**Background**

A company that films and surveys from the air flies its own aircraft and pays for their repairs. It needs a six-rotor camera aircraft that carries a cinema camera on a stabilised three-axis mount. A crew of two brings it to the site in a van.

**Goals**

- Carry a camera with lens and accessories of up to 4.5 kg.
- Hover for 12 minutes with the heaviest camera, keeping a fifth of the charge.
- Film at up to 15 m/s.
- Pan without limit, and tilt from 30 degrees up to straight down. Hold a level horizon while the aircraft banks 25 degrees, with 25 degrees of deliberate roll on top.
- Keep the landing gear out of the picture at every pan angle, with the camera level or looking down.
- Let the crew unfold it, fit batteries and rebalance the camera without tools.
- Let a broken propeller blade be changed in the field with one key.
- Stay in the air if one battery fails.

**Constraints**

- Take-off mass: 20 kg at most.
- Folded for the van, standing on its landing gear: 750 mm wide at most.
- Ground clearance under a level camera: 75 mm at least.
- The usual camera body is 98 mm wide, 128 mm long and 136 mm high, and runs on 14.4 V. It has two 1/4-20 sockets, 78 mm apart, in its top and two in its underside. Lens accessories sit on 15 mm rods at 60 mm centres.
- Work is outdoors in dry weather, from 0 to 40 °C.
- Volume: 300 a year.
- Factory cost: 6,000 euros at most, without camera and lens.
- The maker is a machining and moulding shop. It has no composite lay-up.

**Design reasoning**

**What twelve minutes allows in mass**

I budget 15.2 kg with a 3.3 kg set of camera and accessories. Adding up the pieces comes nearer 16.5 kg, still to be weighed, and the heaviest camera makes that about 18 kg.

At 18 kg each rotor lifts 29.4 N. A 533 mm propeller needs 29.4^1.5 / √(2 × 1.225 × 0.223) = 216 W ideally, and about 310 W at a figure of merit of 0.7. Six rotors through 85% efficient drives take about 2.2 kW. Six packs of 22.2 V and 4.5 Ah hold 600 Wh, and four fifths of that lasts 13 minutes. At 20 kg it would be 11, so endurance limits the mass before the brief does.

Power goes with 1/diameter, so a 457 mm propeller would give 11 minutes. A 559 mm one would leave no gap to its neighbour: the axes come within about 558 mm at blade height, which leaves 25 mm between 533 mm tips.

I expect 50 N a rotor at 5,000 rpm for 1.3 N m. That is 1.5 times the weight at 20 kg. The motor gives 1 N m continuously and 1.6 at peak, and hover at 18 kg needs 0.76.

**Six arms that fold downward**

Opposite motors stand 1.14 m apart, so rigid arms fail the van. Folding sideways fails too: the hinges are 158 mm apart and the motors 418 mm out, so an arm meets the next hinge while its motor is still about 400 mm from the middle. Each arm therefore drops 85 degrees beside the legs, and the folded width is about 660 mm.

The hinge pin lies low. Full thrust gives 50 N × 0.418 m = 20.9 N m, which presses the socket's back on the bracket's bridge, 32 mm above the pin, with about 650 N. The red lock knob carries the arm's weight and landing shocks but no thrust, so a worn knob does not drop a rotor.

The arm is a 28 × 26 mm carbon tube. Over its free 375 mm it gives 3 × 70,000 × 7,740 / 375³ = 31 N/mm. With 0.4 kg at the end it rings near 44 Hz, below the 64 Hz of hover, and spin-up must pass through that quickly.

The brackets stand between two plates and load them with 20.9 N m / 45.5 mm = 459 N each way. Carbon laminate would suit, but the maker cannot lay it up. The plates are 1.5 mm aluminium.

**Legs that leave the picture**

Fixed legs would stand 250 mm to each side, in view whenever the camera pans across. These swing up 79 degrees, and the skids and the antennas under the legs then stay about 30 degrees above the lens's axis in level flight.

A servo turns a 28 mm crank, and a 47 mm link moves the leg. The leg's weight asks for about 0.75 N m at its pivot. The crank turns 225 degrees for the leg's 79, so the servo sees about a third of that on average, against 1.1 N m rated.

With the leg down, crank and link pass 3 degrees beyond their straight line and rest on a stop pin. A 2 g landing at 20 kg puts 196 N on each skid, and 196 × 148 / 33 = 880 N into the link. The crank's journal takes it in a bush in the frame, so the servo's gears do not.

**Keeping rotor shake off the camera**

Two carbon rails hang from four cups, with silicone rubbers above and below each hanger's head. Each rubber is squeezed 2 mm, for an estimated 25 N. Eight of them give 100 N/mm, so a 7.3 kg load rides at 19 Hz. About a tenth of the hover vibration at 64 Hz gets through.

**Three camera axes, one drive**

Gears would show their backlash in the picture, so all three axes are direct: a 46 × 14 mm torque motor on a hollow shaft, 0.35 N m rated and 1 N m at peak. Peak torque needs 1 / 0.41 × 14.5 = 35 V, so a booster supplies 36 V.

- **Tilt and roll:** the rated torque holds a 4.5 kg camera 8 mm out of balance. The camera therefore slides fore and aft, and its plates slide sideways on the cage bars.
- **Pan:** 7 kg at a mean radius of 0.12 m is 0.10 kg m². The peak torque reaches 200 degrees/s in 0.35 s.

The roll drive carries everything on an overhang. Six kilograms, 145 mm ahead of bearings 25 mm apart, load the front bearing with 400 N and the rear with 340. So the front one grows to 20 × 32 × 7 mm. The rear one, 17 × 26 × 5 mm, is rated at 900 N static or more, depending on the maker.

Pan has a slip ring. Roll stops at 55 degrees each way; tilt stops at 60 up and 135 down.

**Power with one pack dead**

Six packs form three strings of two at 44.4 V. If one pack fails, its string goes with it, and the other two carry 25 A each in hover. The connectors and fuses are rated for 60 A. The leads inside the packs are 14 AWG like the wires outside, 2.1 mm² of copper in a thin ETFE skin. They are 2.3 mm thick and run beside the cells where the case has no ribs, which leaves them 2.9 mm. Leads 1.2 mm thick would hold 1.1 mm² at most, which is thin for 25 A and could set the cells on fire.

Full thrust, 110 A, would put 55 A through each of two strings, more than the 43 A I expect the packs' switches to bear. When a pack reports a fault or falls silent, the flight controller therefore holds the rotors to 4,500 rpm: 110 × 0.9³ = 80 A, or 40 A a string. Each rotor still gives 50 × 0.9² = 40 N, in all 1.4 times the weight at 18 kg.

Arm leads loop at the hinge to give length for folding, and a rubber grip in the socket keeps the pull off the board. Gimbal leads pass through the 8 mm shaft bores. A small fan cools the flight controller and radio: 13 W into half its free flow of 5 m³/h warms the air by 15 K.

**What 300 a year buys**

The cost aim favours repetition. Motor mounts, blades, battery cases and bays come in sixes or more, at least 1,800 a year, and are moulded in nylon or PC-ABS. That asks for draft and even walls. Each blade hand needs its own mould.

Hinge brackets, sockets and most gimbal links are milled from aluminium, with bores that share a set-up. Drive parts are turned. Carbon tubes are stock sizes, bought cut and drilled. Pan and tilt share their housing, shaft, bell and driver board; roll differs in its housing, shaft and front bearing.

**Assembly and mending**

Power board, bays and arms go on the lower plate first, and every plug is fitted while the board lies open. Then come the top plate, locks and cover, the legs, the rails, and the gimbal on its quick-release dovetail. Batteries and propellers go on last.

A blade comes off with three M3 screws, all for a 2 mm key. A whole arm is a bench job, because its plug lies under the top plate. Motor leads are soldered.

**Check against the brief**

- **4.5 kg camera:** lift and drives suffice by calculation, if it is balanced within 8 mm; the whole load path is to be tested.
- **Usual camera body:** met. The slides stand 136 mm apart and take its sockets at 78 mm, the posts leave 170 mm for its 98, its supply is 14.4 V, and the rods are 15 mm at 60 mm centres.
- **20 kg:** about 18 kg estimated; to be weighed. The pieces run over my own budget.
- **12 minutes:** 13 calculated; to be tested.
- **15 m/s:** missed until the blades are safe against fatigue: root stress is about 70 MPa at full thrust. A thrown blade could injure someone, so the root must be thicker, by as much as a fatigue test shows. The speed itself is then to be tested.
- **Pan and roll:** pan is met, endless with the legs up. Lowered, they stand inside the 200 mm radius that the camera's battery sweeps, so the controllers must hold the camera forward while the legs are down or moving; that interlock is still to be set up. Roll has 55 degrees between centre and stop against 50, but from about 45 degrees on the cage passes only about 1 mm under the battery tray, so that is to be tested. Raised by 2 mm or more for balance, the cage touches the tray there, so the tray must hang higher, by as much as balancing a low-slung lens takes. Shorter posts would gain only 5 mm before their plugs meet the corner clamps.
- **Tilt:** met with the camera at its middle setting, where it clears the yoke by 10 mm. At 12 mm aft only 0.4 mm is left, less than a bent tube may stray. The stop lies at 60 degrees up, which is 30 + 25 for a nose 25 degrees down and the 5 to spare that roll has; a stop at 45 would leave only 20 then. The lens rods are 70 mm long for this. At 60 up, 115 mm rods would reach 162 mm above the tilt axis, and the battery tray hangs at 154; these reach 145 with the camera fully forward. At 55 up the tray's edge is about 20 degrees above the lens's axis. Further aft than 12 mm this body touches the yoke, though the slide allows 25 and a heavy lens may need it. The yoke must stand at least 11 mm further back, plus its tolerance.
- **Landing gear out of the picture:** met in level flight, by about 30 degrees above the lens's axis. Missed when the camera looks to the low side of a 25 degree bank: the antenna under a leg then comes within about 3 degrees of the axis. The antennas must move to the hub, where a place between its metal plates and the turning gimbal has to be found by a reception test. The skids' ends then come lowest, about 8 degrees above the axis: how wide a lens does the buyer use?
- **No tools:** met. Arms, batteries and balance in all directions need none. Two levers on the tilt clamps free the cage to move up or down, where screws would ask for a hex key. They have 19 mm beside the camera, and their ends stand 22 mm ahead of its front, within reach.
- **Blade change with one key:** met, though the screws want fresh threadlocker.
- **One battery lost:** connectors, fuses and leads bear the hover currents; to be tested, with thrust limited. Any pack's button switches all six over a shared bus, so a fault there must be tried too. A false off signal would drop the aircraft, so the packs ignore it from the flight controller's report of take-off until its report of landing. Should that second report fail, a pack heeds the signal again once its own current has stayed under 3 A for 5 seconds: idling at 1,500 rpm the rotors take 110 × 0.3³ = 3 A, 1 A a string, against 17 in hover. On the ground any button thus still cuts the rotors, in case the stick command fails.
- **750 mm folded:** met, 660.
- **75 mm clearance:** met, 91, as long as balancing lowers the cage by no more than 16. With the camera looking down, the lens rods leave 94, or 69 with it fully forward.
- **0 to 40 °C, dry:** to be tested. Motors and fan are open.
- **6,000 euros:** not costed. Stock tubes, shared drives and moulded repeats serve it.

**Still to be drawn**

The model that follows has none of these changes.

- **Release waits for:** blade root, the cage's room under the battery tray, and the yoke's place.
- **Due before delivery:** antennas.

design.py (build123d, millimetres) builds the pieces and their assembly, and ends with product, the parts list, where each made piece names the folder of its shop programs. Its other words: bodies: what moves as one, the first standing still; joins: how the copies of a body hold; joints: a tree, each at 0 in the pose drawn; stops: copies that meet at the end of a range; loops: pins that close a linkage; followers: pushed along until they touch; springs: their two ends; cables: drawn only; order: each copy with the way it comes from, and how far; show: about six seconds of the product at work; limbs: a latch, tab or flap that bends as part of its piece; yearly: how many are made in a year; spec: the ratings, loads, sizes and flows of such a product; drives: what moves each axis; tools: tool points with their payload; balances: it walks, flies, swims or balances. Part 1 of 5:

FILE: design.py
"""Folding camera hexacopter with retracting legs and a three-axis gimbal, in flight, its nose toward -y."""

import math
from collections import defaultdict
from functools import cache

from build123d import *


DRAFT, DEEP_DRAFT = 1, 0.6  # degrees, on moulded walls
LEAD_IN, BEARING_PRESS, PIN_PRESS, END_FLOAT = 0.4, 0.012, 0.02, 0.1
BEVEL, BOND_GAP = 0.6, 0.5  # lead-in of forks, slides and tongues; the room that a tongue leaves in an extruded tube
CROSS_PIN = 3
CLEAR = {2: 2.4, 2.5: 2.9, 3: 3.4, 4: 4.5, 5: 5.5, 6: 6.6}  # clearance holes of the screws
DOVETAIL = 60  # degrees, in the quick release and under the camera
FLARE = 1 / math.tan(math.radians(DOVETAIL))

# Hub. Heights are over the knob under the camera.
ARMS = 6
PLATE = 1.5
DECK_Z, HUB_GAP = 406, 44  # top of the lower plate, room between the plates
ROOF_Z = DECK_Z + HUB_GAP + PLATE
HUB_APOTHEM, FOOT_R_OUT, HORN_R, HORN_W, HORN_NOTCH = 148, 160, 166, 48, 24
COVER_R, COVER_TOP_R, COVER_SIDE, COVER_H, COVER_WALL = 75, 46, 30, 40, 1.6
COVER_PANEL = (40, (-17, 33), 2)  # width, front and rear edge, depth
FAN, FAN_T, FAN_PITCH, FAN_Z, GRILLE_SLOT, GRILLE_PITCH = 25, 6, 20, 15, 2.8, 4.4  # inside the cover's rear wall
AIR_SLOT, AIR_SLOT_Y = (32, 9), -54  # through the top plate, ahead of the flight controller
COVER_SCREW, DRIVER_WAY = (23, 59.7), 7  # the holes under the cover's screws let a screwdriver pass
POWER_APOTHEM, POWER_POST_R, POWER_POST_H = 55, 24, 8
BOARD = 1.6
AVIONICS_Y, REGULATOR_Y = 24, 56
LEAD_WINDOW_R, LEAD_SLOT_R = 49, 66
ACCESSORY_HOLES = ((96, 20), (112, 32), (126, 12))

# Arm hinge and lock
BRACKET_IN, BRACKET_OUT, BRACKET_W, BRIDGE_OUT, BRIDGE_T = 123, 165, 46, 156, 9
BRACKET_SCREW_Y, REAR_SCREW_R, FOOT_SCREW_R, HORN_SCREW_R = 19.8, 128, 150, 160
BRACKET_DOWEL_R = 139
FOLD_R, FOLD_H, FOLD_PIN, FOLD_ANGLE = 158, 7, 5, 85
FOLD_STOP_R, FOLD_PAD_W, FOLD_PAD_L = 164, 14, 10  # folded, a pad under the socket lands on a flat at this radius
RISE, CANT = 8, 3  # the arm rises outward; each motor leans sideways, alternately
ARM_D, ARM_WALL, ARM_OVER_PIN, ARM_L = 28, 1, 20, 418
SOCKET_W, SOCKET_D, SOCKET_ROOT, SOCKET_END, KNUCKLE_R, CROSS_PIN_X = 33, 32, 8, 43, 5.5, 30
LEADS_BORE, LEADS_DROP, LEADS_Y, GRIP_T = 22, 5, 3.4, 4  # where the arm's leads enter its socket
LEAD_CLIP, LEAD_LOOP = (107, 5), (135, 35)  # (r, z) where the hub holds these leads, and the top of their loop
LUG_W, LUG_H = 6, 5  # the lug stands this far over the top plate
LOCK_R, LOCK_H, LOCK_NOSE, LOCK_TAIL, LOCK_TURN = 150, 18, 15.8, 19, 90
LOCK_HUB_R, LOCK_HOOK_R, LOCK_RAMP, LOCK_GROOVE, LOCK_WEB, LOCK_PIN = 5.7, 11.19, 0.6, 5.4, 2.5, 5
DETENT_R, DETENT_HOLE, DETENT_GAP = LOCK_TAIL - 4, 2, 0.2  # the knob's ball plunger, its seats and its nose over the bracket
PLUNGER, PLUNGER_BALL, PLUNGER_STROKE = (4, 9), 2.5, 0.8

# Motor mount, from where the motor's axis crosses the arm's
MOUNT_D, MOUNT_TOP, MOUNT_BOTTOM, MOUNT_WALL, MOUNT_DECK = 71, 11, -14, 2, 3
SLEEVE_D, SLEEVE_IN, SLEEVE_OUT, NECK_D, NECK_X = 34, -91, -52, 21, -38
CLAMP_SCREWS_X, CLAMP_Z, CLAMP_W, SLIT = (-78, -67), -19.2, 9.4, 1.6
MOUNT_PIN_X = -72  # this pin sets the motor's lean
LAMP_W, LAMP_H = 12, 12
LID_T, PAD_T, LID_D, ESC_D, LID_SCREW_R = 2, 0.5, 66.4, 65, 29
ESC_Z = MOUNT_BOTTOM + LID_T + PAD_T
ARM_TUBE_L = ARM_L + SLEEVE_OUT - SOCKET_ROOT

# Rotor motor, from the mount's top
BELL_D, BELL_LOW, BELL_SEAM, BELL_TOP, BELL_BOSS, BELL_VENTS = 66, 5, 22.5, 28, 30, 8
FOOT_R, FOOT_H, FOOT_W = 17.5, 5, 8
STATOR_D, STATOR_BORE, STACK_LOW, STACK, SLOTS, POLES = 60, 18, 10, 10, 24, 28
ROTOR_SHAFT, ROTOR_BEARING, BEARINGS_Z = 6, (6, 13, 5), (-0.5, 19)
SHAFT_SHOULDER, SHAFT_RELIEF = BEARINGS_Z[1] + ROTOR_BEARING[2], (0.5, 0.1)  # radius and depth of the relief under that shoulder
CAP_SEAT, CAP_FILLET = ROTOR_SHAFT + 0.03, 0.3  # the fillet lies inside the cap's lead-in
PHASE_R = 13  # where the three phase leads pass the deck

# Propeller, 21 x 7 inches
PROP_D, BLADE_PIVOT, BLADE_POST, BLADE_EYE, BLADE_ROOT, BLADE_SHANK, BLADE_WASHER = 533, 20, 6, 20, 4.5, 9, 0.8
PROP_HUB_W, PROP_HUB_T, PROP_STRAP_T, PROP_SCREW_R, SUNK_HEAD = 15, 3.5, 2.5, 8.5, 6.72
BLADE_GAP = BLADE_ROOT + 2 * BLADE_WASHER
BLADE_NOSE, BLADE_TAIL = 0.2, 0.8  # the parting's land on the round nose, and the thinnest trailing edge that fills
BLADE_CAMBER = 0.06  # of the chord
BLADE_L = PROP_D / 2 - BLADE_PIVOT
BLADE_ROWS = [  # from the pivot: distance, leading edge, trailing edge, height of the leading edge, pitch angle, thickness; at the root, the land and the camber too
    (BLADE_SHANK, BLADE_EYE / 2, -BLADE_EYE / 2, 0, 0, BLADE_ROOT, BLADE_ROOT, 0), (13, 10.2, -10.6, 0.2, 2, 4.5, 4.3, 0), (19, 11, -13.5, 0.9, 8, 4.5, 3.7, 0.01),
    (28, 12.5, -21.5, 2.1, 16.5, 4.5, 2.2, 0.025), (40, 15, -32, 2.7, 21, 4.3, 1.1, 0.04), (54, 17, -37, 2.8, 20.5, 4), (72, 17, -34.5, 2.6, 17, 3.8), (95, 16, -30, 2.3, 14, 3.5),
    (125, 14.5, -26.5, 2, 11, 3.2), (160, 12, -23, 1.8, 9, 2.8), (195, 9, -20, 1.6, 7.5, 2.4), (220, 6, -17, 1.4, 6.7, 2),
    (236, 2.5, -14, 1.1, 6.3, 1.7), (BLADE_L, -3, -11, 0.6, 6, 1.3)]
BLADE_FOLD = 77, 131  # until the trailing edge meets the bell, and the leading edge the hub's screw
PROP_ANGLES = 84, 94, 88, 91, 122, 4

# Battery and bay: x outward from the hub's axis, z from the lower plate
PACK_IN, PACK_SEAM, PACK_FACE, PACK_W, PACK_H, PACK_WALL = 76, 183, 199, 76, 42, 1.5
LATCH_Y, LATCH_TIP, LATCH_CATCH, LATCH_HOOK, LATCH_H, LATCH_STROKE = 52, 174, 179, 1.5, 14, 1.6
GAUGE_Y, GAUGE_W, GAUGE_H, BUTTON_Y, BUTTON_D = (-22, -12, -2, 8), 3, 11, 27, 14
GAUGE_BOARD_X, GAUGE_SCREWS_Y = 191, (-31, 16)
BAY_IN, BAY_WALL, BAY_PLAY, BAY_SCREW = 72.6, 1.6, 0.3, (142, 43.4)
PLUG_W, PLUG_H, BLADES_Y, DATA_BLADES_Y = 26, 12, 7, 2
PACK_KEY, DIRECTOR = 3.5, (0.7, 0.3)  # the corner that keys the pack, and the ridge that melts in the weld
CELL_T, CUSHION = 5.9, (88, 60, 4)
CELLS_TOP = PACK_WALL - PACK_H / 2 + 6 * CELL_T

# Mast
MAST_X, MAST_HEADING, MAST_PIVOT, MAST_FOOT_H, MAST_FERRULE, MAST_TOP, MAST_D = 115, 60, 16, 30, 51, 191, 5
MAST_BLADE, MAST_SCREW_X, PUCK_D, PUCK_H = 8, 7, 62, 14
PUCK_GLAND_D, PUCK_GLAND_R, PUCK_GLAND_Z = 5, 34, 6  # where the lead leaves the rim, toward the nose

# Legs, on the +x side: (x, z) of the axes, and distances along the leg from its pivot
LEG_PIVOT, LEG_RISE, LEG_DROP, LEG_L, LEG_D = (101, 358), 8.3, 7, 460, 25
LEG_WALL, SKID_WALL = 1, 1
SEAT_W, SEAT_BORE_X, SEAT_END, SEAT_PIN, SEAT_RIVET_X = 30, 30, 66, (54, -24), 57
SERVO_AXIS, CRANK, LINK, PAST_CENTRE, STOP_R = (143, 358), 28, 47, 3, 25
LINK_Y, LINK_T, LINK_W, LINK_PIN, CRANK_Y, CRANK_T, CRANK_W, CRANK_SCREW_Z = 15.1, 5.8, 12, 6, 21, 7, 11, 3.8
CRANK_BUSH, JOURNAL_L = (14, 16, 10), 10.9
RETRACT_IN, RETRACT_OUT, RETRACT_FRONT, RETRACT_TOP_T, SERVO_WALL = 92, FOLD_STOP_R, -24, 4, (28.5, 35)
SERVO_CASE, SERVO_NOSE, SERVO_HOLES, SERVO_EAR, SERVO_SHAFT = (40.4, 20), 10.1, (49.5, 10), 2.5, 8
SPLINE_TEETH, SPLINE_D, SPLINE_ROOT, SPLINE_PLAY = 25, 5.9, 5.4, 0.02  # the 25-tooth spline of standard servos
SERVO_END, SERVO_SOCKET, CHIP_ROOM = 13.5, 4, 2  # the spline's end over the ears, its length, and the crank's hole beyond it
SERVO_Y = CRANK_Y + CRANK_T + JOURNAL_L - SERVO_SOCKET + SERVO_END
SPRING_ANCHOR, SPRING_POST, COLLAR_X, COLLAR_EYE, SPRING_FREE = (157, 382), (1.5, 8.5), 176, 20, 107
ANTENNA_X, ANTENNA_SEAM, ANTENNA_L = 398, 68, 95
SKID_D, SKID_L, SKID_CAP_D, SKID_CAP_L, TEE_L, TEE_NECK, TEE_SCREWS_X = 20, 518, 28, 22, 82, 48, (-41, -25)
TEE_PIN_X = -42
LEG_TUBE_L = LEG_L - SKID_D / 2 - 3 - SEAT_BORE_X

# Dampers and payload rails
DAMPER_D, DAMPER_H, DAMPER_FLANGE, HANGER_FLATS = 27, 39, 8, (7, 6)
RUBBER_H, RUBBER_WAIST, HANGER_HEAD, HANGER_SPIGOT = 18.5, 14, 3, 5  # a rubber's free height; one lies under the hanger's head and one over it
RAIL_X, RAIL_Z, RAIL_D, RAIL_L, RAIL_JOINT, CROSS_D = 75, 348, 12, 304, 18, 8
HANGER_Y = FOOT_SCREW_R * math.sin(math.radians(60))
PAN_Y, GIMBAL_PLATE_T, GIMBAL_PLATE_Y, PLATE_CLAMP_X, PLATE_CLAMP_T = -24, 3, 36, 11, 12

# Quick release: a dovetail slide, keyed so that it goes in one way only; the lever wedges it up into its base by a gib
RELEASE_L, RELEASE_W, RELEASE_H, RELEASE_SCREWS = 56, 60, 15, 22
SLIDE_L, SLIDE_NECK, SLIDE_H, SLIDE_PLAY = 32, 22, 7, 0.4
SLIDE_ROOF, SLIDE_TRAVEL = SLIDE_H + SLIDE_PLAY, (RELEASE_L + SLIDE_L) / 2 + 0.5
KEY_AT, KEY_GROOVE = (-12, 8), (4, 2.5)  # the pin in the base's roof, and the width and depth of its groove in the slide
GIB_L, GIB_BACK, GIB_FLOOR, GIB_FREE, LEVER_Z = 16, -20, 1.5, 0.8, 4.5
CATCH_D, CATCH_THREAD, CATCH_PIN, CATCH_TRAVEL = 8, 15, 4, 4  # index plunger M8x1
PAN_LEAD_Z, PAN_BUSH_L = 5.5, 6  # the gimbal's lead leaves the cap's side, clear of the slide

# Gimbal drive: z inward from the housing's front
DRIVE_D, DRIVE_L, DRIVE_BELL, DRIVE_SCREW_R, DRIVE_CAP = 55, 27, 29, 25.25, 12
DRIVE_SEAM = (7, 8)
DRIVE_BEARING, ROLL_BEARING, REAR_BEARING, PRELOAD_WASHER = (20, 27, 4), (20, 32, 7), (17, 26, 5), (20.6, 24, 1)
THRUST_SHIM, INWARD_PLAY = (21, 25.9, 0.5), 0.2  # behind the rear bearing's outer ring; after this much it lands on a step of the bell
DRIVE_BEARINGS_Z, DRIVE_BORE, DRIVE_NOSE, SHAFT_SCREW_R = (1, 23), 8, 2, 7
ROLL_BOSS = 4  # the roll drive's larger front bearing stands this much further out
REAR_END = DRIVE_BEARINGS_Z[1] + REAR_BEARING[2]
TORQUER_D, TORQUER_GAP, TORQUER_BORE, TORQUER_Z, TORQUER_L = 46, 32, 24, 8, 14
CHAMBER_D, CHAMBER_H, DRIVE_BACK, DRIVER_D, DRIVER_SCREW_R = 44, 10, 30.5, 42, 17.5
DRIVER_Z = DRIVE_BACK + PAD_T
ENCODER_MAGNET, HALL_AT = (10, 16, 2), 5.95  # the Hall sensors lie this far out in x and y, on the flat crest of the magnet's field
ROLL_RANGE, TILT_RANGE = (-55, 55), (-60, 135)  # roll takes 25 degrees of the aircraft's bank and 25 of command, upward tilt 25 and 30; positive tilt looks down
ROLL_PEG_R, ROLL_PEG, TILT_PEG, STOP_GROOVE = 22, 4, (17, 28), 2.5  # the end stops' pegs, the tilt's at (r, degrees), and their grooves' depth

# Gimbal
PAN_Z, PAN_HUB_H, PAN_ARM, PAN_ARM_START, PAN_ARM_END, PAN_ARM_Z = 301, 30, (35, 25, 3), 28, 160, 287.5
PAN_ARM_R, PAN_ARM_SKIM = 5.5, 0.5  # the tube's corners, and what is milled off each of its faces
PAN_SLOT_W, PAN_SLOT_Y, PAN_FORWARD = 10, (100, 152), 10  # the slot for the leads, and how far the upright slides forward
TRAY_W, TRAY_T, TRAY_FRONT, TRAY_SCREW_R, THUMB_Y = 48, 3, 164, 24, 156
TRAY_CHEEK, TRAY_CHEEK_Y = (14, 21), (-60, -34)  # a cheek's two heights, and where the higher part lies
GIMBAL_PACK = (40, 132, 44)
PACK_END = GIMBAL_PACK[1] - TRAY_FRONT
TRAY_PLUG, TRAY_BLADE, TRAY_BLADES_X, TRAY_PLUG_SCREW_X = (22, 10, 9.5), (0.8, 6, 5), 3, 7.5  # the pack slides on to this plug's blades
UPRIGHT_Y, UPRIGHT_W, UPRIGHT_T, UPRIGHT_SCREWS_Z = 96, 40, 30, (34, 146)
UPRIGHT_PANEL = (31, (85, 146), 0.6)
TILT_Y, TILT_Z = -78, 113
YOKE_Y, YOKE, YOKE_BEND_R, YOKE_SPLAY, YOKE_NECK, YOKE_TONGUE, YOKE_SCREW_Z = 51, (12, 36, 1.5), 36, 26, 31, 14, 10
ROLL_HUB_SCREW_X, ROLL_HUB_T = 20, 5
CAP_SLOT = (9, 5.2)  # through the tilt cap's tongue; the bus plug passes it
POSTS_X, POST_D, POST_LOW, POST_TO_DRIVE = (83, -103), 16, 10, 16
POST_TOP = 214  # the posts end close over the upper bars, so that they pass under the battery's tray in roll
IDLER_D, IDLER_L, IDLER_SCREW_R, IDLER_RINGS = 42, 22, 18, (7, 16)
BARS_Z, BAR_D, BAR_PITCH, BAR_INSET, CORNER_H, POST_EAR = (19, 201), 12, 26, 10.5, 16, 16
HEAD_EAR, TAPPED_EAR = 4.2, 7.8  # a post clamp's outer faces, from the middle of its slit
CAMERA, CAMERA_FRONT, CAMERA_SCREW, CAMERA_SCREW_L, SADDLE_GAP = (98, 128), -118, 6.35, 9.5, 0.5
CAMERA_PLATE, CAMERA_CHEEK, SIDE_KNOB_Y, KEEPER_H, SHOE_H = (60, 56, 10.5), 7.5, 17, 7.5, 14
CAMERA_SLIDE, CAMERA_FLOOR, CAMERA_SCREWS_Y = (44, 96, 12), 5, (-39, 39)  # a dovetail, this wide at its foot
KNOB_GROOVE_X, SADDLE_SCREW, SHOE_POCKET = 17.5, 5, (36, 6)  # the floor of the groove that the side knob presses on; the saddle lever's pocket
CAMERA_TRAVEL = 25  # fore and aft, to balance the tilt axis; a body as long as this one clears the yoke up to 12 aft
CAMERA_Z = tuple(z + s * (SADDLE_GAP + CAMERA_PLATE[2] + CAMERA_SLIDE[2]) for z, s in zip(BARS_Z, (1, -1)))
WING_T, WING_Y, LEAD_WAY, SENSOR_Y, SENSOR_SCREW_Z = 5, 34, 5.2, 28, 9  # a tilt clamp's wing, for the stop's peg or the inertial sensor
LENS_Z, LENS_D, LENS_L = 81, 82, 64
ROD_D, ROD_PITCH, ROD_Z, ROD_L, ROD_BRIDGE_T, ROD_SCREW = 15, 60, 162, 70, 12, (12, 12)  # 15 mm lens rods at 60 mm centres, short enough to pass under the battery's tray
FOCUS_AT, TRANSMITTER = (-55, -146, 107), (64, 46, 22)


def polar(r, degrees):
    return r * math.cos(math.radians(degrees)), r * math.sin(math.radians(degrees))


def turn(point, degrees):
    c, s = polar(1, degrees)
    return point[0] * c - point[1] * s, point[0] * s + point[1] * c


def bearing_of(a, b):
    """Direction from a to b, in degrees."""
    return math.degrees(math.atan2(b[1] - a[1], b[0] - a[0]))


def corner(a, b, opposite):
    """A triangle's angle between the sides a and b."""
    return math.degrees(math.acos((a * a + b * b - opposite * opposite) / (2 * a * b)))


def plus(a, b):
    return tuple(u + v for u, v in zip(a, b))


# The socket's pad runs from its heel to its toe, and lies flat on the stop when folded. The tangent from the knuckle clears the lower plate's edge.
PAD_NORMAL = polar(1, FOLD_ANGLE - RISE)
HEEL, TOE = ((x, (FOLD_STOP_R - FOLD_R - x * PAD_NORMAL[0]) / PAD_NORMAL[1]) for x in (SOCKET_ROOT, SOCKET_ROOT + FOLD_PAD_L))
HEEL_START = polar(KNUCKLE_R, bearing_of((0, 0), HEEL) - math.degrees(math.acos(KNUCKLE_R / math.hypot(*HEEL))))

# The leg's four-bar: crank and link lie nearly folded with the leg up, and just past their straight line with it down.
LINK_FOOT = plus(LEG_PIVOT, turn(SEAT_PIN, LEG_RISE))
CRANK_UP = bearing_of(SERVO_AXIS, LINK_FOOT) + corner(CRANK, math.dist(SERVO_AXIS, LINK_FOOT), LINK)
CRANK_PIN = plus(SERVO_AXIS, polar(CRANK, CRANK_UP))
LEG_TRAVEL = bearing_of(LEG_PIVOT, LINK_FOOT) + corner(math.hypot(*SEAT_PIN), math.dist(LEG_PIVOT, SERVO_AXIS), CRANK + LINK)
CRANK_DOWN = bearing_of(SERVO_AXIS, plus(LEG_PIVOT, turn(SEAT_PIN, LEG_RISE - LEG_TRAVEL))) - PAST_CENTRE
STOP_PIN = plus(SERVO_AXIS, polar(STOP_R, CRANK_DOWN - math.degrees(math.asin((CRANK_W + CROSS_PIN) / 2 / STOP_R))))
SPRING_EYE = plus(LEG_PIVOT, turn((COLLAR_X, COLLAR_EYE - LEG_DROP), LEG_RISE))
SPRING_L = math.dist(SPRING_ANCHOR, SPRING_EYE)

# The yoke's centre line, from the tilt drive round to the idler
YOKE_ENDS_X = (POSTS_X[0] + POST_TO_DRIVE + DRIVE_BELL + DRIVE_CAP / 2, POSTS_X[1] - POST_TO_DRIVE - IDLER_L - DRIVE_CAP / 2)
YOKE_START = TILT_Y + YOKE_NECK
YOKE_KNEE = YOKE_START + YOKE_TONGUE + 11
YOKE_SWEEP = (YOKE_Y - YOKE_KNEE) * math.tan(math.radians(YOKE_SPLAY))
YOKE_PATH = [(YOKE_ENDS_X[0], YOKE_START), (YOKE_ENDS_X[0], YOKE_KNEE), (YOKE_ENDS_X[0] - YOKE_SWEEP, YOKE_Y),
             (YOKE_ENDS_X[1] + YOKE_SWEEP, YOKE_Y), (YOKE_ENDS_X[1], YOKE_KNEE), (YOKE_ENDS_X[1], YOKE_START)]

# Solder pads and plugs where leads meet the boards
PACK_PAD, PACK_SIGNAL, ARM_PAD, ARM_SIGNAL = (47, 7), (38, 0), (44, 2.5), (33, 0)  # power board, toward a bay and toward an arm
REGULATOR_PLUGS, SERVO_PLUGS, HARNESS_PLUG, ACCESSORY_PLUGS = (8, 0), polar(27, 30), (0, -14), (9.5, -22)
ESC_SUPPLY, ESC_SIGNAL, ESC_PHASES = (-17, 10), (-21, 0), ((4, -12), (4, 0), (4, 12))
CELL_PADS, PACK_PADS, BALANCE_PLUG, DATA_PLUG = (31, 9), (31, -12), (5, -14.5), (17, 14.5)  # battery board; the other pole's pads lie diagonally opposite
WINDING_PADS, DRIVER_IN, DRIVER_OUT = (-11.5, 2.2), (0, 11), (16, 0)  # driver board

X, Y, Z = Vector(1, 0, 0), Vector(0, 1, 0), Vector(0, 0, 1)
LOW = (Align.CENTER, Align.CENTER, Align.MIN)
CUT = Mode.SUBTRACT


def ring_of(r, count, start=0):
    return [polar(r, start + 360 * k / count) for k in range(count)]


def block(x, y, z, mode=Mode.ADD):
    """A box from its three spans."""
    with Locations((min(x), min(y), min(z))):
        Box(abs(x[1] - x[0]), abs(y[1] - y[0]), abs(z[1] - z[0]), align=Align.MIN, mode=mode)


def span(x, y, radius=0, mode=Mode.ADD):
    """A rectangle from its two spans."""
    with Locations((sum(x) / 2, sum(y) / 2)):
        sizes = abs(x[1] - x[0]), abs(y[1] - y[0])
        RectangleRounded(*sizes, radius, mode=mode) if radius else Rectangle(*sizes, mode=mode)


def boss(at, along, d, length, draft=0, mode=Mode.ADD):
    with Locations(Plane(at, z_dir=along)):
        if draft:
            Cone(d / 2, d / 2 - length * math.tan(math.radians(draft)), length, align=LOW, mode=mode)
        else:
            Cylinder(d / 2, length, align=LOW, mode=mode)


def hole(at, along, d, depth, lead=0, draft=0):
    """A hole from its mouth, with a lead-in chamfer if asked."""
    boss(at, along, d, depth, draft, CUT)
    if lead:
        boss(at, along, d + 2 * lead, lead, 45, CUT)


def mouths(d, half):
    """Lead-ins at both ends of a bore along z."""
    for s in (1, -1):
        boss((0, 0, s * half), -s * Z, d + 2 * LEAD_IN, LEAD_IN, 45, CUT)


def outline(points, radius=0, mode=Mode.ADD):
    """A polygon in the open sketch; radius is one for all corners, or one for each."""
    with BuildSketch(mode=Mode.PRIVATE) as shape:
        area = sum(a[0] * b[1] - a[1] * b[0] for a, b in zip(points, [*points[1:], points[0]]))
        Polygon(*(points if area > 0 else points[::-1]), align=None)
        for point, r in zip(points, radius if isinstance(radius, tuple) else [radius] * len(points)):
            if r:
                fillet(shape.vertices().sort_by_distance((*point, 0))[0], r)
    add(shape.sketch, mode=mode)


def drop(a, ra, b, rb, mode=Mode.ADD):
    """Two circles and the tangents between them."""
    way, spread = bearing_of(a, b), math.degrees(math.acos((ra - rb) / math.dist(a, b)))
    outline([plus(c, polar(r, way + s * spread)) for c, r, s in ((a, ra, 1), (a, ra, -1), (b, rb, -1), (b, rb, 1))], mode=mode)
    for centre, r in ((a, ra), (b, rb)):
        with Locations(centre):
            Circle(r, mode=mode)


def blend(sketch, points, radius):
    """Rounds the corners of a sketch that lie nearest to the points."""
    fillet([sketch.vertices().sort_by_distance((*p, 0))[0] for p in points], radius)


def turned(profile, mode=Mode.ADD, plane=Plane.XZ, axis=Axis.Z):
    """Revolves a profile of (radius, z) points."""
    with BuildSketch(plane, mode=Mode.PRIVATE) as section:
        outline(profile)
    revolve(section.sketch, axis, mode=mode)


def sleeve(bore, outside, length, z=0):
    with BuildPart() as part:
        turned([(bore / 2, z), (outside / 2, z), (outside / 2, z + length), (bore / 2, z + length)])
    return part.part


def fork_lead_in(plane, gap, length):
    """Bevels the mouth of a fork, which lies on the plane's x axis and opens toward its y."""
    with BuildSketch(plane, mode=Mode.PRIVATE) as flare:
        outline([(-gap / 2, -BEVEL), (gap / 2, -BEVEL), (gap / 2 + BEVEL, 0), (-gap / 2 - BEVEL, 0)])
    extrude(flare.sketch, amount=length, both=True, mode=CUT)


def arc_slot(r, start, end, width, mode=Mode.ADD):
    """A curved slot about the open sketch's origin, between two angles."""
    SlotArc(Edge.make_three_point_arc(*(polar(r, a) for a in (start, (start + end) / 2, end))), width, mode=mode)


def dovetail(plane, neck, height, length, mode=Mode.ADD):
    """Its neck lies on the plane's x axis, and it widens toward the plane's y; it runs half its length to each side of the plane."""
    with BuildSketch(plane, mode=Mode.PRIVATE) as section:
        wide = neck / 2 + height * FLARE
        outline([(-neck / 2, 0), (neck / 2, 0), (wide, height), (-wide, height)])
    extrude(section.sketch, amount=length / 2, both=True, mode=mode)


def side(y):
    """The plane of a side view (x, z) at y; it extrudes toward -y."""
    return Plane.XZ.offset(-y)


# ---------------------------------------------------------------- hub
# The shop has no carbon laminate; the plates are of aluminium sheet, which is as stiff

def round_the_hub(points, start=0):
    return [turn(p, start + 60 * k) for k in range(ARMS) for p in points]


def pair(x, y):
    return [(x, y), (x, -y)]


FOOT_SCREWS = pair(REAR_SCREW_R, BRACKET_SCREW_Y) + pair(FOOT_SCREW_R, BRACKET_SCREW_Y)
FOOT_DOWELS = pair(BRACKET_DOWEL_R, BRACKET_SCREW_Y)
HEAD_SCREWS = pair(REAR_SCREW_R, BRACKET_SCREW_Y) + pair(HORN_SCREW_R, BRACKET_SCREW_Y)
POWER_POSTS = ring_of(POWER_POST_R, 3, 90)
COVER_SCREWS = pair(*COVER_SCREW) + pair(-COVER_SCREW[0], COVER_SCREW[1])
MAST_SCREWS = [plus((MAST_X, 0), polar(s * MAST_SCREW_X, MAST_HEADING)) for s in (1, -1)]


def make_lower_plate():
    with BuildPart() as plate:
        with BuildSketch():
            half = 2 * (HUB_APOTHEM - FOOT_R_OUT * math.cos(math.radians(30)))
            outline(round_the_hub(pair(FOOT_R_OUT, -half)), 4)
            with Locations(*round_the_hub(FOOT_SCREWS), *round_the_hub(pair(*BAY_SCREW), 30), *POWER_POSTS):
                Circle(CLEAR[3] / 2, mode=CUT)
            with Locations(*round_the_hub(FOOT_DOWELS)):
                Circle(CROSS_PIN / 2 + 0.05, mode=CUT)
            with PolarLocations(108, ARMS, 30):  # air to the batteries
                RectangleRounded(40, 36, 8, mode=CUT)
            with PolarLocations(LEAD_SLOT_R, 2):  # leads to the legs, the regulator, the gimbal and the tail lamp
                SlotOverall(28, 12, rotation=90, mode=CUT)
            with Locations(*COVER_SCREWS):
                Circle(DRIVER_WAY / 2, mode=CUT)
        extrude(amount=-PLATE)
    return plate.part


def make_top_plate():
    with BuildPart() as plate:
        with BuildSketch():
            root = (HUB_APOTHEM - HORN_W / 4) / math.cos(math.radians(30))
            outline(round_the_hub([(root, -HORN_W / 2), *pair(HORN_R, -HORN_W / 2), (root, HORN_W / 2)]), (4, 1, 1, 4) * ARMS)
            with PolarLocations(BRIDGE_OUT + 10, ARMS):  # the arm's root swings up into this notch
                RectangleRounded(20, HORN_NOTCH, 1.5, mode=CUT)
            with Locations(*round_the_hub(HEAD_SCREWS), *COVER_SCREWS, *MAST_SCREWS, *(q for p in ACCESSORY_HOLES for q in round_the_hub(pair(*p), 30))):
                Circle(CLEAR[3] / 2, mode=CUT)
            with PolarLocations(LOCK_R, ARMS):
                Circle(LOCK_PIN / 2 + 0.1, mode=CUT)
                arc_slot(DETENT_R, 180, 180 + LOCK_TURN, PLUNGER[0] + 0.2, CUT)
            with PolarLocations(LEAD_WINDOW_R, 2):
                SlotOverall(44, 18, rotation=90, mode=CUT)
            with Locations((0, AIR_SLOT_Y)):  # the fan's air leaves here and by the leads' windows
                SlotOverall(*AIR_SLOT, mode=CUT)
        extrude(amount=-PLATE)
    return plate.part


COVER_FRONT, COVER_LEAN = COVER_R * math.cos(math.radians(30)), 0.6
WALL_SLOPE = COVER_LEAN * math.cos(math.radians(30)) / COVER_SIDE
FAN_WALL = Plane((0, COVER_FRONT - FAN_Z * WALL_SLOPE, FAN_Z), x_dir=X, z_dir=(0, -1, -WALL_SLOPE))  # the rear wall's outside, looking in
FAN_HOLES = ring_of(FAN_PITCH / math.sqrt(2), 4, 45)


def cover_body(wall, mode=Mode.ADD):
    """The cover's outside, or what lies a wall's thickness inside it."""
    lean = math.atan((COVER_R - COVER_TOP_R - COVER_LEAN) * math.cos(math.radians(30)) / (COVER_H - COVER_SIDE))
    inset, eave = wall / math.cos(math.radians(30)), COVER_SIDE - wall * math.tan(lean / 2)
    (width, (front, rear), depth), sections = COVER_PANEL, []
    for z, r in ((0, COVER_R - inset), (eave, COVER_R - COVER_LEAN - inset), (COVER_H - wall, COVER_TOP_R - inset / 6)):
        with BuildSketch(Plane.XY.offset(z), mode=Mode.PRIVATE) as section:
            outline(ring_of(r, 6), 3 - wall)
        sections.append(section.sketch)
    with BuildPart(mode=Mode.PRIVATE) as body:
        loft(sections, ruled=True)
        with BuildSketch(Plane.XY.offset(COVER_H - wall)):  # the sunk panel
            span((-(width + wall) / 2, (width + wall) / 2), (front - wall / 2, rear + wall / 2), 5 + wall / 2)
        extrude(amount=-depth, taper=30, mode=CUT)
    add(body.part, mode=mode)


def grille():
    """The fan's inlet and its two screw holes"""
    with BuildSketch(FAN_WALL, mode=Mode.PRIVATE) as openings:
        for x in (GRILLE_PITCH * k for k in range(-2, 3)):
            with Locations((x, 0)):
                SlotOverall(2 * math.sqrt((FAN / 2 - 1) ** 2 - x * x) - 1, GRILLE_SLOT, rotation=90)
        with Locations(*FAN_HOLES[::2]):
            Circle(CLEAR[2.5] / 2)
    return openings.sketch


def nose_recess(reach):
    return (-6, 6), (-COVER_FRONT - reach, 0.7 - COVER_FRONT), (10, 22)


def mast_notch():
    with BuildSketch(Plane.YZ.offset(COVER_R - 12), mode=Mode.PRIVATE) as notch:
        outline([(-12.2, 0), (-5.8, 0), (-6, 5), (-12, 5)])
    return notch.sketch


def make_top_cover():
    with BuildPart() as cover:
        cover_body(0)
        cover_body(COVER_WALL, CUT)
        for x, y in COVER_SCREWS:
            with BuildSketch(Plane.XY.offset(COVER_SIDE + 3)):
                drop((x, y), 2.9, (x, y * 1.05), 1.2)
            extrude(amount=-COVER_SIDE - 3, taper=DEEP_DRAFT)
            hole((x, y, 0), Z, 2.4, 8.5)
        cover_body(0, Mode.INTERSECT)
        block(*nose_recess(1), CUT)
        extrude(grille(), amount=2 * COVER_WALL, dir=Y, both=True, mode=CUT)
        extrude(mast_notch(), amount=12, mode=CUT)  # for the mast's lead
    return cover.part


def make_power_board():
    with BuildPart() as board:
        with BuildSketch():
            outline(ring_of(POWER_APOTHEM / math.cos(math.radians(30)), 6), 12)
            with Locations(*POWER_POSTS):
                Circle(1.6, mode=CUT)
            with Locations(*round_the_hub(pair(*PACK_PAD), 30)):  # for 14 AWG wires
                Circle(1.5, mode=CUT)
        extrude(amount=BOARD)
    return board.part


def cased(length, width, height, radius=4):
    """A unit in a rounded case with a seam, standing on z = 0."""
    with BuildPart() as unit:
        with BuildSketch():
            RectangleRounded(length, width, radius)
        extrude(amount=height)
        chamfer(unit.edges().group_by(Axis.Z)[-1], 1)
        with BuildSketch(Plane.XY.offset(height / 3)):
            Rectangle(length + 2, width + 2)
            RectangleRounded(length - 0.8, width - 0.8, radius, mode=CUT)
        extrude(amount=0.5, mode=CUT)
    return unit.part


def make_flight_controller():
    return cased(64, 42, 20)


def make_radio():
    with BuildPart() as radio:
        add(cased(68, 48, 21))
        with BuildSketch(Plane.XY.offset(21)):  # cooling ribs, along the fan's stream
            with GridLocations(5, 1, 11, 1):
                Rectangle(3, 50)
        extrude(amount=-4, mode=CUT)
    return radio.part


def make_fan():
    """Its inlet on z = 0."""
    with BuildPart() as fan:
        with BuildSketch():
            RectangleRounded(FAN, FAN, 2.5)
            Circle(FAN / 2 - 0.7, mode=CUT)
            with Locations(*FAN_HOLES):
                Circle(CLEAR[2.5] / 2, mode=CUT)
        extrude(amount=FAN_T)
        with BuildSketch(Plane.XY.offset(FAN_T)):  # struts
            for angle in (0, 90):
                Rectangle(FAN - 1, 1.2, rotation=angle)
        extrude(amount=-0.8)
        boss((0, 0, 0.8), Z, 12, FAN_T - 0.8)
        with PolarLocations(8.4, 7), Locations(Pos(0, 0, 2.8) * Rot(45, 0, 0)):  # blades
            Box(5.4, 4.4, 0.5)
    return fan.part


def make_regulator():
    return cased(34, 51, 13.5)


def make_underslung(length, width, height, stalk):
    """A small unit that hangs from the lower plate by two feet."""
    with BuildPart() as unit:
        add(cased(length, width, height, 2).moved(Pos(0, 0, -stalk - height)))
        for s in (1, -1):
            block((s * (length / 2 - 11), s * (length / 2 - 3)), (-width / 2 + 3, width / 2 - 3), (-stalk - 1, 0))
        hole((6, -width / 2, -stalk - height / 2), Y, 2.5, 0.6)  # lamp
    return unit.part


def make_mast_foot():
    floor = MAST_PIVOT - 5
    with BuildPart() as foot:
        with BuildSketch(side(10)):
            outline([(-11, 0), (11, 0), (11, floor), (6, MAST_FOOT_H), (-6, MAST_FOOT_H), (-11, floor)], (0, 0, 0, 3, 3, 0))
        extrude(amount=20)
        block((-11, 11), (-MAST_BLADE / 2, MAST_BLADE / 2), (floor, MAST_FOOT_H), CUT)
        fork_lead_in(Plane((0, 0, MAST_FOOT_H), x_dir=Y, z_dir=X), MAST_BLADE, 11)
        for s in (1, -1):
            block((-11, 11), (s * 7, s * 10), (5, MAST_FOOT_H), CUT)
            hole((s * MAST_SCREW_X, 0, 0), Z, 3, 8.5)
        hole((0, -7, MAST_PIVOT), Y, CLEAR[3], 14)
    return foot.part


def make_mast_knuckle():
    top = MAST_FERRULE - MAST_PIVOT
    with BuildPart() as knuckle:
        with BuildSketch(side(MAST_BLADE / 2 - 0.02)):  # the square heel stops it upright
            outline([(-5, -5), (5, -5), (5, 14), (4, top), (-4, top), (-5, 14)], (0, 4.9, 0, 0, 0, 0))
        extrude(amount=MAST_BLADE - 0.04)
        hole((0, -MAST_BLADE / 2, 0), Y, 3.1, MAST_BLADE)
        hole((0, 0, top), -Z, MAST_D + 0.1, 20, LEAD_IN)
    return knuckle.part


MAST_ROD_L = MAST_TOP - 2 - (MAST_FERRULE - 20)


def make_mast_rod():
    return sleeve(3, MAST_D, MAST_ROD_L)


def make_antenna_seat():
    with BuildPart() as seat:
        turned([(0, 0), (13, 0), (13, -1.5), (4, -3), (4, -11.6), (3.6, -12), (2.95, -12), (2.55, -11.6), (2.55, -2), (0, -2)])
    return seat.part


def make_satellite_antenna():
    with BuildPart() as puck:
        Cylinder(PUCK_D / 2, PUCK_H, align=LOW)
        chamfer(puck.edges().group_by(Axis.Z)[0], 4, 12)
        fillet(puck.edges().group_by(Axis.Z)[-1], 7)
        nose = Vector(polar(1, -90 - MAST_HEADING))
        boss(nose * PUCK_GLAND_R + Z * PUCK_GLAND_Z, -nose, PUCK_GLAND_D, 10)
    return puck.part


# ---------------------------------------------------------------- batteries

def bay_plan(grow):
    """The bay seen from above, grown by a wall; it widens at the latch."""
    y, keeper, rear = PACK_W / 2 + BAY_PLAY + 0.45 + grow, LATCH_Y + LATCH_HOOK + 0.9 + grow, BAY_IN + BAY_WALL - grow
    front = PACK_SEAM - 0.2 if grow else PACK_SEAM + 5
    points = [(rear, -y), (front, -y), (front, keeper), (LATCH_TIP - 4 - grow, keeper), (LATCH_TIP - 4 - grow, y), (rear, y)]
    outline(points, (6.5 + grow, 0, 0, 1 + grow, 2.6 - grow, 6.5 + grow))


def plug_notch(x, play, height):
    """The notch for a half of the battery's connector, in the wall at x"""
    top, rim = PLUG_W / 2 + play, PLUG_W / 2 + play + height * math.tan(math.radians(DRAFT))
    with BuildSketch(Plane.YZ.offset(x - 1), mode=Mode.PRIVATE) as notch:
        outline([(-rim, 0), (rim, 0), (top, height), (-top, height)])
    return notch.sketch


def key_corner(x, top, size):
    """The pack's keyed corner as seen along x, between the lines of its side and its top"""
    with BuildSketch(Plane.YZ.offset(x), mode=Mode.PRIVATE) as key:
        outline([(-PACK_W / 2 - 1, top - size - 1), (size + 1 - PACK_W / 2, top + 1), (-PACK_W / 2 - 1, top + 1)])
    return key.sketch


def make_battery_bay():
    height = PACK_H + BAY_PLAY
    with BuildPart() as bay:
        with BuildSketch():
            bay_plan(BAY_WALL)
        extrude(amount=HUB_GAP, taper=DEEP_DRAFT)
        with BuildSketch():
            bay_plan(0)
            span((LATCH_CATCH + 0.45, PACK_SEAM + 6), (LATCH_Y + 0.5, LATCH_Y + 6), mode=CUT)  # the lip that the latch catches
        extrude(amount=height, taper=DEEP_DRAFT, mode=CUT)
        extrude(key_corner(PACK_SEAM - 15, PACK_H, PACK_KEY - 0.5), amount=14)  # stops a pack that is upside down at the mouth
        for x, y in pair(*BAY_SCREW):
            with BuildSketch():
                drop((x, y), 2.8, (x, math.copysign(PACK_W / 2 + 3.8, y)), 2.7)
            extrude(amount=8, taper=DRAFT)
            hole((x, y, 0), Z, 2.4, 8)
        extrude(plug_notch(BAY_IN, 0.1, 27.1), amount=4, mode=CUT)
        with BuildSketch(Plane.XY.offset(height - 1)):  # vents
            with Locations(*[(154 + 7 * row, 8 * (k - 3.5) + 2 * (-1) ** row) for row in range(4) for k in range(8)]):
                Circle(2.6)
        extrude(amount=4, mode=CUT)
    return bay.part


def make_bay_plug():
    with BuildPart() as plug:
        block((BAY_IN - 9, PACK_IN), (-PLUG_W / 2, PLUG_W / 2), (0, 27))
        for flange in ((BAY_IN - 2, BAY_IN), (BAY_IN + BAY_WALL + 0.3, PACK_IN - 0.2)):
            block(flange, (-PLUG_W / 2 - 2, PLUG_W / 2 + 2), (0, 27))
        for y in (BLADES_Y, -BLADES_Y):
            block((PACK_IN, PACK_IN + 6), (y - 0.6, y + 0.6), (PACK_H / 2 - 4, PACK_H / 2 + 4))
        for y in (DATA_BLADES_Y, -DATA_BLADES_Y):
            block((PACK_IN, PACK_IN + 4.5), (y - 0.3, y + 0.3), (PACK_H / 2 - 2.5, PACK_H / 2 + 2.5))
    return plug.part


def pack_plan(inset, front, mode=Mode.ADD):
    y = PACK_W / 2 - inset
    outline([(PACK_IN + inset, -y), (front, -y), (front, y), (PACK_IN + inset, y)], (6.2 - inset, 0, 0, 6.2 - inset), mode)


def shell_body(inset, front, keyed):
    """Half the case's outside, or what lies so far inside it; its rim is on z = 0."""
    with BuildPart() as body:
        with BuildSketch():
            pack_plan(inset, front)
        extrude(amount=PACK_H / 2 - inset, taper=DEEP_DRAFT)
        if keyed:
            extrude(key_corner(PACK_IN, PACK_H / 2, PACK_KEY + inset * math.sqrt(2)), amount=PACK_FACE - PACK_IN, mode=CUT)
    return body.part


def half_shell(lid):
    """Shell and lid make the case; each one's tabs stand inside the other's wall."""
    inner, (ridge, melt) = PACK_W / 2 - PACK_WALL, DIRECTOR
    with BuildPart() as shell:
        add(shell_body(0, PACK_SEAM + 1, lid))
        add(shell_body(PACK_WALL, PACK_SEAM + 5, lid), mode=CUT)
        if lid:
            with BuildSketch():  # the energy director
                pack_plan((PACK_WALL - ridge) / 2, PACK_SEAM + 1)
                pack_plan((PACK_WALL + ridge) / 2, PACK_SEAM + 5, CUT)
                span((PACK_IN, PACK_IN + 4), (-PLUG_W / 2 - 1, PLUG_W / 2 + 1), mode=CUT)
            extrude(amount=-melt, taper=40)
        block((PACK_SEAM, PACK_FACE), (-PACK_W, PACK_W), (-PACK_H, PACK_H), CUT)
        for x in (100, 160):  # ribs that end in tabs
            with BuildSketch(Plane.XY.offset(PACK_H / 2 - PACK_WALL)):
                span((x - 3, x + 3), (inner - 1.3, inner + 0.7))
            extrude(amount=PACK_WALL - PACK_H / 2, taper=DEEP_DRAFT)
            block((x - 2.5, x + 2.5), (inner - 1.05, inner - 0.08), (-2, 0))
        extrude(plug_notch(PACK_IN, 0.05, PLUG_H / 2), amount=4, mode=CUT)
    return shell.part


def make_battery_shell():
    return half_shell(lid=False)


def make_battery_lid():
    return half_shell(lid=True)


def make_battery_socket():
    with BuildPart() as socket:
        block((PACK_IN, PACK_IN + 8), (-PLUG_W / 2, PLUG_W / 2), (-PLUG_H / 2, PLUG_H / 2))
        block((PACK_IN + PACK_WALL + 0.15, PACK_IN + 8), (-PLUG_W / 2 - 2, PLUG_W / 2 + 2), (-PLUG_H / 2 - 2, PLUG_H / 2 + 2))
        for y in (BLADES_Y, -BLADES_Y):
            block((PACK_IN, PACK_IN + 7), (y - 0.7, y + 0.7), (-4.2, 4.2), CUT)
        for y in (DATA_BLADES_Y, -DATA_BLADES_Y):
            block((PACK_IN, PACK_IN + 7), (y - 0.4, y + 0.4), (-2.7, 2.7), CUT)
    return socket.part


def make_cell_pad():
    with BuildPart() as pad:  # between the socket and the cells
        with BuildSketch():
            RectangleRounded(PLUG_W + 8, PLUG_H + 8, 2)
        extrude(amount=1)
    return pad.part


def make_cell_cushion():
    with BuildPart() as cushion:  # on the cells, which swell into it by up to 8 %
        with BuildSketch():
            RectangleRounded(*CUSHION[:2], 4)
        extrude(amount=CUSHION[2])
    return cushion.part


def make_cell_stack():
    with BuildPart() as cells:
        block((PACK_IN + 9, PACK_SEAM - 4), (-32, 32), (CELLS_TOP - 6 * CELL_T, CELLS_TOP))
        for k in range(6):
            block((PACK_IN + 10, PACK_SEAM - 2), (-33.5, 33.5), (CELLS_TOP - (k + 1) * CELL_T + 0.2, CELLS_TOP - k * CELL_T - 0.2))
    return cells.part


FACE_PLANE = Plane.YZ.offset(PACK_SEAM)


def latch_slits():
    with BuildSketch(FACE_PLANE, mode=Mode.PRIVATE) as slits:
        with Locations(*pair(LATCH_Y - 1, LATCH_H / 2 + 0.9)):
            Rectangle(4, 1.8)
    return slits.sketch

def make_battery_face():
    """The front cap, about the pack's middle height. Its latch is an arm of the side wall."""
    depth, half, inner = PACK_FACE - PACK_SEAM, PACK_H / 2, PACK_FACE - PACK_WALL
    with BuildPart() as face:
        with BuildSketch(FACE_PLANE):
            span((-PACK_W / 2, LATCH_Y), (-half, half), 2)
        extrude(amount=depth, taper=DEEP_DRAFT)
        fillet(face.edges().group_by(Axis.X)[-1], 1.6)
        with BuildSketch(FACE_PLANE):
            span((-PACK_W / 2 + PACK_WALL, PACK_W / 2 - PACK_WALL), (-half + PACK_WALL, half - PACK_WALL), 1)
            span((PACK_W / 2, LATCH_Y - PACK_WALL), (-half + PACK_WALL, half - PACK_WALL), 1)
        extrude(amount=depth - PACK_WALL, taper=DEEP_DRAFT, mode=CUT)
        extrude(latch_slits(), amount=depth - PACK_WALL, taper=DEEP_DRAFT, mode=CUT)
        block((PACK_FACE - 0.5, PACK_FACE), (PACK_W / 2 - 1.2, PACK_W / 2 - 0.2), (-half, half), CUT)  # the seam beside the latch
        with BuildSketch(FACE_PLANE):  # the energy director
            for grow, mode in ((DIRECTOR[0], Mode.ADD), (-DIRECTOR[0], CUT)):
                RectangleRounded(PACK_W - PACK_WALL + grow, PACK_H - PACK_WALL + grow, 1.5 + grow / 2, mode=mode)
        extrude(amount=-DIRECTOR[1], taper=40)
        with BuildSketch(Plane.XY.offset(-LATCH_H / 2)):
            y = LATCH_Y - PACK_WALL
            outline([(PACK_SEAM, y), (PACK_SEAM, LATCH_Y), (LATCH_CATCH, LATCH_Y + 0.05), (LATCH_CATCH, LATCH_Y + LATCH_HOOK),
                     (LATCH_CATCH - 1, LATCH_Y + LATCH_HOOK - 0.05), (LATCH_TIP, LATCH_Y - 0.3), (LATCH_TIP, y + 0.15)])
        extrude(amount=LATCH_H)
        for s in (1, -1):  # draft on the latch's edges
            with BuildSketch(side(LATCH_Y + 3)):
                outline([(PACK_SEAM, s * LATCH_H / 2), (LATCH_TIP, s * (LATCH_H / 2 - 0.15)), (LATCH_TIP, s * LATCH_H / 2)])
            extrude(amount=6, mode=CUT)
        with BuildSketch(Plane.YZ.offset(inner)):  # this rib stops the latch before it yields
            span((PACK_W / 2 - 1, LATCH_Y - PACK_WALL - LATCH_STROKE), (-0.7, 0.7))
        extrude(amount=PACK_WALL - depth, taper=DEEP_DRAFT)
        for y in GAUGE_SCREWS_Y:
            boss((inner, y, 0), -X, 4.6, inner - GAUGE_BOARD_X - BOARD, DRAFT)
            hole((GAUGE_BOARD_X + BOARD, y, 0), X, 1.8, 5.4)
        with BuildSketch(Plane.YZ.offset(inner)):
            keypad_windows(0.1)
        extrude(amount=PACK_WALL, mode=CUT)
    return face.part


def keypad_windows(play):
    with Locations(*[(y, 0) for y in GAUGE_Y]):
        SlotOverall(GAUGE_H + 2 * play, GAUGE_W + 2 * play, rotation=90)
    with Locations((BUTTON_Y, 0)):
        Circle(BUTTON_D / 2 + play)


def make_keypad():
    """Clear silicone: four light bars and the power button, on a mat whose ribs stand on the board."""
    inner, board = PACK_FACE - PACK_WALL, GAUGE_BOARD_X + BOARD
    with BuildPart() as keypad:
        with BuildSketch(Plane.YZ.offset(inner)):
            span((GAUGE_Y[0] - 4, BUTTON_Y + 8.5), (-12, 12), 2)
            with Locations((GAUGE_SCREWS_Y[1], 0)):
                Circle(2.6, mode=CUT)
        extrude(amount=-1.2)
        with BuildSketch(Plane.YZ.offset(inner)):
            keypad_windows(0)
        extrude(amount=PACK_WALL + 0.2)
        for s in (1, -1):
            block((board, inner - 1), (GAUGE_Y[0] - 2, BUTTON_Y + 6), (s * 10, s * 12))
        boss((inner - 1, BUTTON_Y, 0), -X, 4, 1.1)  # rests 0.3 off the switch
        with BuildSketch(Plane.YZ.offset(PACK_FACE + 0.2)):
            with Locations((BUTTON_Y, 0)):
                Circle(3)
        extrude(amount=-0.4, mode=CUT)
    return keypad.part


def make_battery_board():
    with BuildPart() as board:
        with BuildSketch():
            RectangleRounded(71, 37, 2)
            with Locations(*[(y, 0) for y in GAUGE_SCREWS_Y]):
                Circle(1.2, mode=CUT)
        extrude(amount=BOARD)
    return board.part


# ---------------------------------------------------------------- arms

def make_hinge_bracket():
    """A portal between the plates: x outward from the hub's axis, z from the lower plate."""
    half = BRACKET_W / 2
    with BuildPart() as bracket:
        block((BRACKET_IN, BRACKET_OUT), (-half, half), (0, HUB_GAP))
        block((BRACKET_IN, BRACKET_OUT), (-SOCKET_W / 2 - 0.1, SOCKET_W / 2 + 0.1), (0, HUB_GAP - BRIDGE_T), CUT)
        block((BRIDGE_OUT, BRACKET_OUT), (-SOCKET_W / 2 - 0.1, SOCKET_W / 2 + 0.1), (0, HUB_GAP), CUT)
        with BuildSketch(Plane.XY.offset(HUB_GAP - BRIDGE_T)):
            span((BRACKET_IN + 3, LOCK_R - 6), (-12, 12), 5.5)
        extrude(amount=BRIDGE_T - 3, mode=CUT)
        fork_lead_in(Plane((BRACKET_OUT, 0, 0), x_dir=-Y, z_dir=Z), SOCKET_W + 0.2, HUB_GAP)
        hole((140, -half, 22), Y, 20, BRACKET_W)
        hole((FOLD_R, -half, FOLD_H), Y, FOLD_PIN - PIN_PRESS, BRACKET_W, LEAD_IN)
        for x, y in FOOT_SCREWS:
            hole((x, y, 0), Z, 3, 9)
        for x, y in FOOT_DOWELS:
            hole((x, y, 0), Z, CROSS_PIN - PIN_PRESS, 7.5, LEAD_IN)
        for x, y in HEAD_SCREWS:
            hole((x, y, HUB_GAP), -Z, 3, 9)
        for angle in (180, 180 + LOCK_TURN):  # the lock's ball clicks in here, shut and open
            hole((*plus((LOCK_R, 0), polar(DETENT_R, angle)), HUB_GAP), -Z, DETENT_HOLE, 1.2)
        hole((LOCK_R, 0, HUB_GAP), -Z, 4, BRIDGE_T)
    return bracket.part


def make_root_socket():
    """About its hinge pin, x along the arm. Its back is upright when the arm is up, and bears on the bracket's bridge."""
    back, top, lug_top = BRIDGE_OUT - FOLD_R, HUB_GAP - FOLD_H - 0.3, ROOF_Z + LUG_H - DECK_Z - FOLD_H
    front = SOCKET_ROOT / math.cos(math.radians(RISE)) - lug_top * math.tan(math.radians(RISE))
    foot = FOLD_PAD_W / 2, TOE[1] - ARM_OVER_PIN
    tangent = polar(SOCKET_D / 2, bearing_of((0, 0), foot) + math.degrees(math.acos(SOCKET_D / 2 / math.hypot(*foot))))
    with BuildPart() as socket:
        with BuildSketch(side(SOCKET_W / 2)) as profile:
            outline([turn((back, 0), -RISE), HEEL_START, HEEL, TOE, (TOE[0], ARM_OVER_PIN), (SOCKET_ROOT, ARM_OVER_PIN),
                     turn((front, lug_top), -RISE), turn((back, lug_top), -RISE)])
            Circle(KNUCKLE_R)
            blend(profile, [turn((back, KNUCKLE_R), -RISE)], 4.5)
            blend(profile, [HEEL], 2.1)
        extrude(amount=SOCKET_W)
        with BuildSketch(Plane((SOCKET_ROOT, 0, ARM_OVER_PIN), x_dir=Y, z_dir=X)):  # the pad's flanks run into the boss
            Rectangle(2 * SOCKET_W, 2 * ARM_OVER_PIN)
            outline([(s * y, z) for s in (1, -1) for y, z in (foot, tangent)[::s]], mode=CUT)
        extrude(amount=FOLD_PAD_L, mode=CUT)
        for s in (1, -1):  # its shoulders pass under the top plate
            with BuildSketch(side(s * LUG_W / 2)):
                outline([turn(p, -RISE) for p in ((-10, top), (20, top), (20, top + 20), (-10, top + 20))])
            extrude(amount=-s * SOCKET_W, mode=CUT)
        boss((SOCKET_ROOT, 0, ARM_OVER_PIN), X, SOCKET_D, SOCKET_END - SOCKET_ROOT)
        hole((SOCKET_END, 0, ARM_OVER_PIN), -X, ARM_D + 0.1, SOCKET_END - SOCKET_ROOT, LEAD_IN)
        hole((SOCKET_ROOT, 0, ARM_OVER_PIN), -X, LEADS_BORE, 15)
        hole((0, -SOCKET_W / 2, 0), Y, FOLD_PIN + 0.05, SOCKET_W, LEAD_IN)
        hole((CROSS_PIN_X, -SOCKET_D / 2, ARM_OVER_PIN), Y, CROSS_PIN - PIN_PRESS, SOCKET_D)
    return socket.part


def make_lead_grip():
    """Squeezed into the socket's floor, it holds the arm's leads, so that folding does not pull at the solder."""
    with BuildPart() as grip:
        with BuildSketch():
            Circle(LEADS_BORE / 2 + 0.3)
            with Locations((0, -LEADS_DROP)):
                SlotCenterToCenter(2 * LEADS_Y, 3.2, mode=CUT)
        extrude(amount=GRIP_T)
    return grip.part


def make_lead_clip():
    z = LEAD_CLIP[1]
    with BuildPart() as clip:
        block((-6, 6), (-7, 7), (0, 1.5))
        block((-1.5, 1.5), (-7, 7), (0, z + 3.1))
        block((-1.5, 1.5), (-LEADS_Y - 1.6, LEADS_Y + 1.6), (z - 1.6, z + 1.6), CUT)
    return clip.part


def tube(d, wall, length, holes=()):
    """Along z from 0; holes are (z, diameter, degrees from y), across both walls."""
    with BuildPart() as part:
        add(sleeve(d - 2 * wall, d, length))
        for z, size, angle in holes:
            hole((*turn((0, -d / 2), angle), z), turn((0, 1), angle), size, d)
    return part.part


def make_arm_tube(cant=CANT):
    """The hole for the motor mount's pin is turned against the root's by the motor's lean."""
    return tube(ARM_D, ARM_WALL, ARM_TUBE_L, [(CROSS_PIN_X - SOCKET_ROOT, CROSS_PIN + 0.1, 0), (ARM_L + MOUNT_PIN_X - SOCKET_ROOT, CROSS_PIN, cant)])


def make_arm_tube_cw():
    return make_arm_tube(-CANT)


def lock_plan(inset):
    drop((LOCK_NOSE - 9, 0), 9 - inset, (-DETENT_R, 0), 4.8 - inset)


def make_lock_knob(moulded=False):
    """Its hook is eccentric, and draws the socket's lug in as it swings round it. A ball plunger in its tail runs in the top plate's slot."""
    floor = LOCK_GROOVE + LOCK_WEB
    with BuildPart() as knob:
        with BuildSketch():
            lock_plan(0)
        extrude(amount=LOCK_H, taper=4)
        with BuildSketch(Plane.XY.offset(LOCK_H)):
            lock_plan(2.6)
        extrude(amount=floor - LOCK_H, taper=DEEP_DRAFT, mode=CUT)
        hole((0, -LOCK_RAMP, 0), Z, 2 * LOCK_HOOK_R, LOCK_GROOVE, draft=RISE)
        boss((0, 0, LOCK_GROOVE), -Z, 2 * LOCK_HUB_R, LOCK_GROOVE, DRAFT)
        hole((0, 0, 0), Z, LOCK_PIN - 0.3 if moulded else LOCK_PIN + 0.05, floor)
        hole((-DETENT_R, 0, 0), Z, PLUNGER[0] - 0.8 if moulded else PLUNGER[0], floor)
    return knob.part


def make_plunger_body():
    """Ball plunger M4 x 9: its nose on z = 0, the ball toward +z."""
    (d, length), r = PLUNGER, PLUNGER_BALL / 2
    with BuildPart() as body:
        turned([(0, -length), (d / 2 - 0.3, -length), (d / 2, 0.3 - length), (d / 2, -0.3), (d / 2 - 0.3, 0), (r + 0.02, 0), (r + 0.02, -5.5), (0, -5.5)])
        block((-d, d), (-0.3, 0.3), (-length, 0.7 - length), CUT)
    return body.part


def make_plunger_ball():
    with BuildPart() as ball:
        with Locations((0, 0, PLUNGER_STROKE - PLUNGER_BALL / 2)):
            Sphere(PLUNGER_BALL / 2)
    return ball.part


MOTOR_SCREWS = ring_of(FOOT_R, 4, 45)
LID_SCREWS = ring_of(LID_SCREW_R, 4, 45)
ALONG_X = dict(plane=Plane(origin=(0, 0, 0), x_dir=Y, z_dir=-Z), axis=Axis.X)  # a profile of (radius, x)
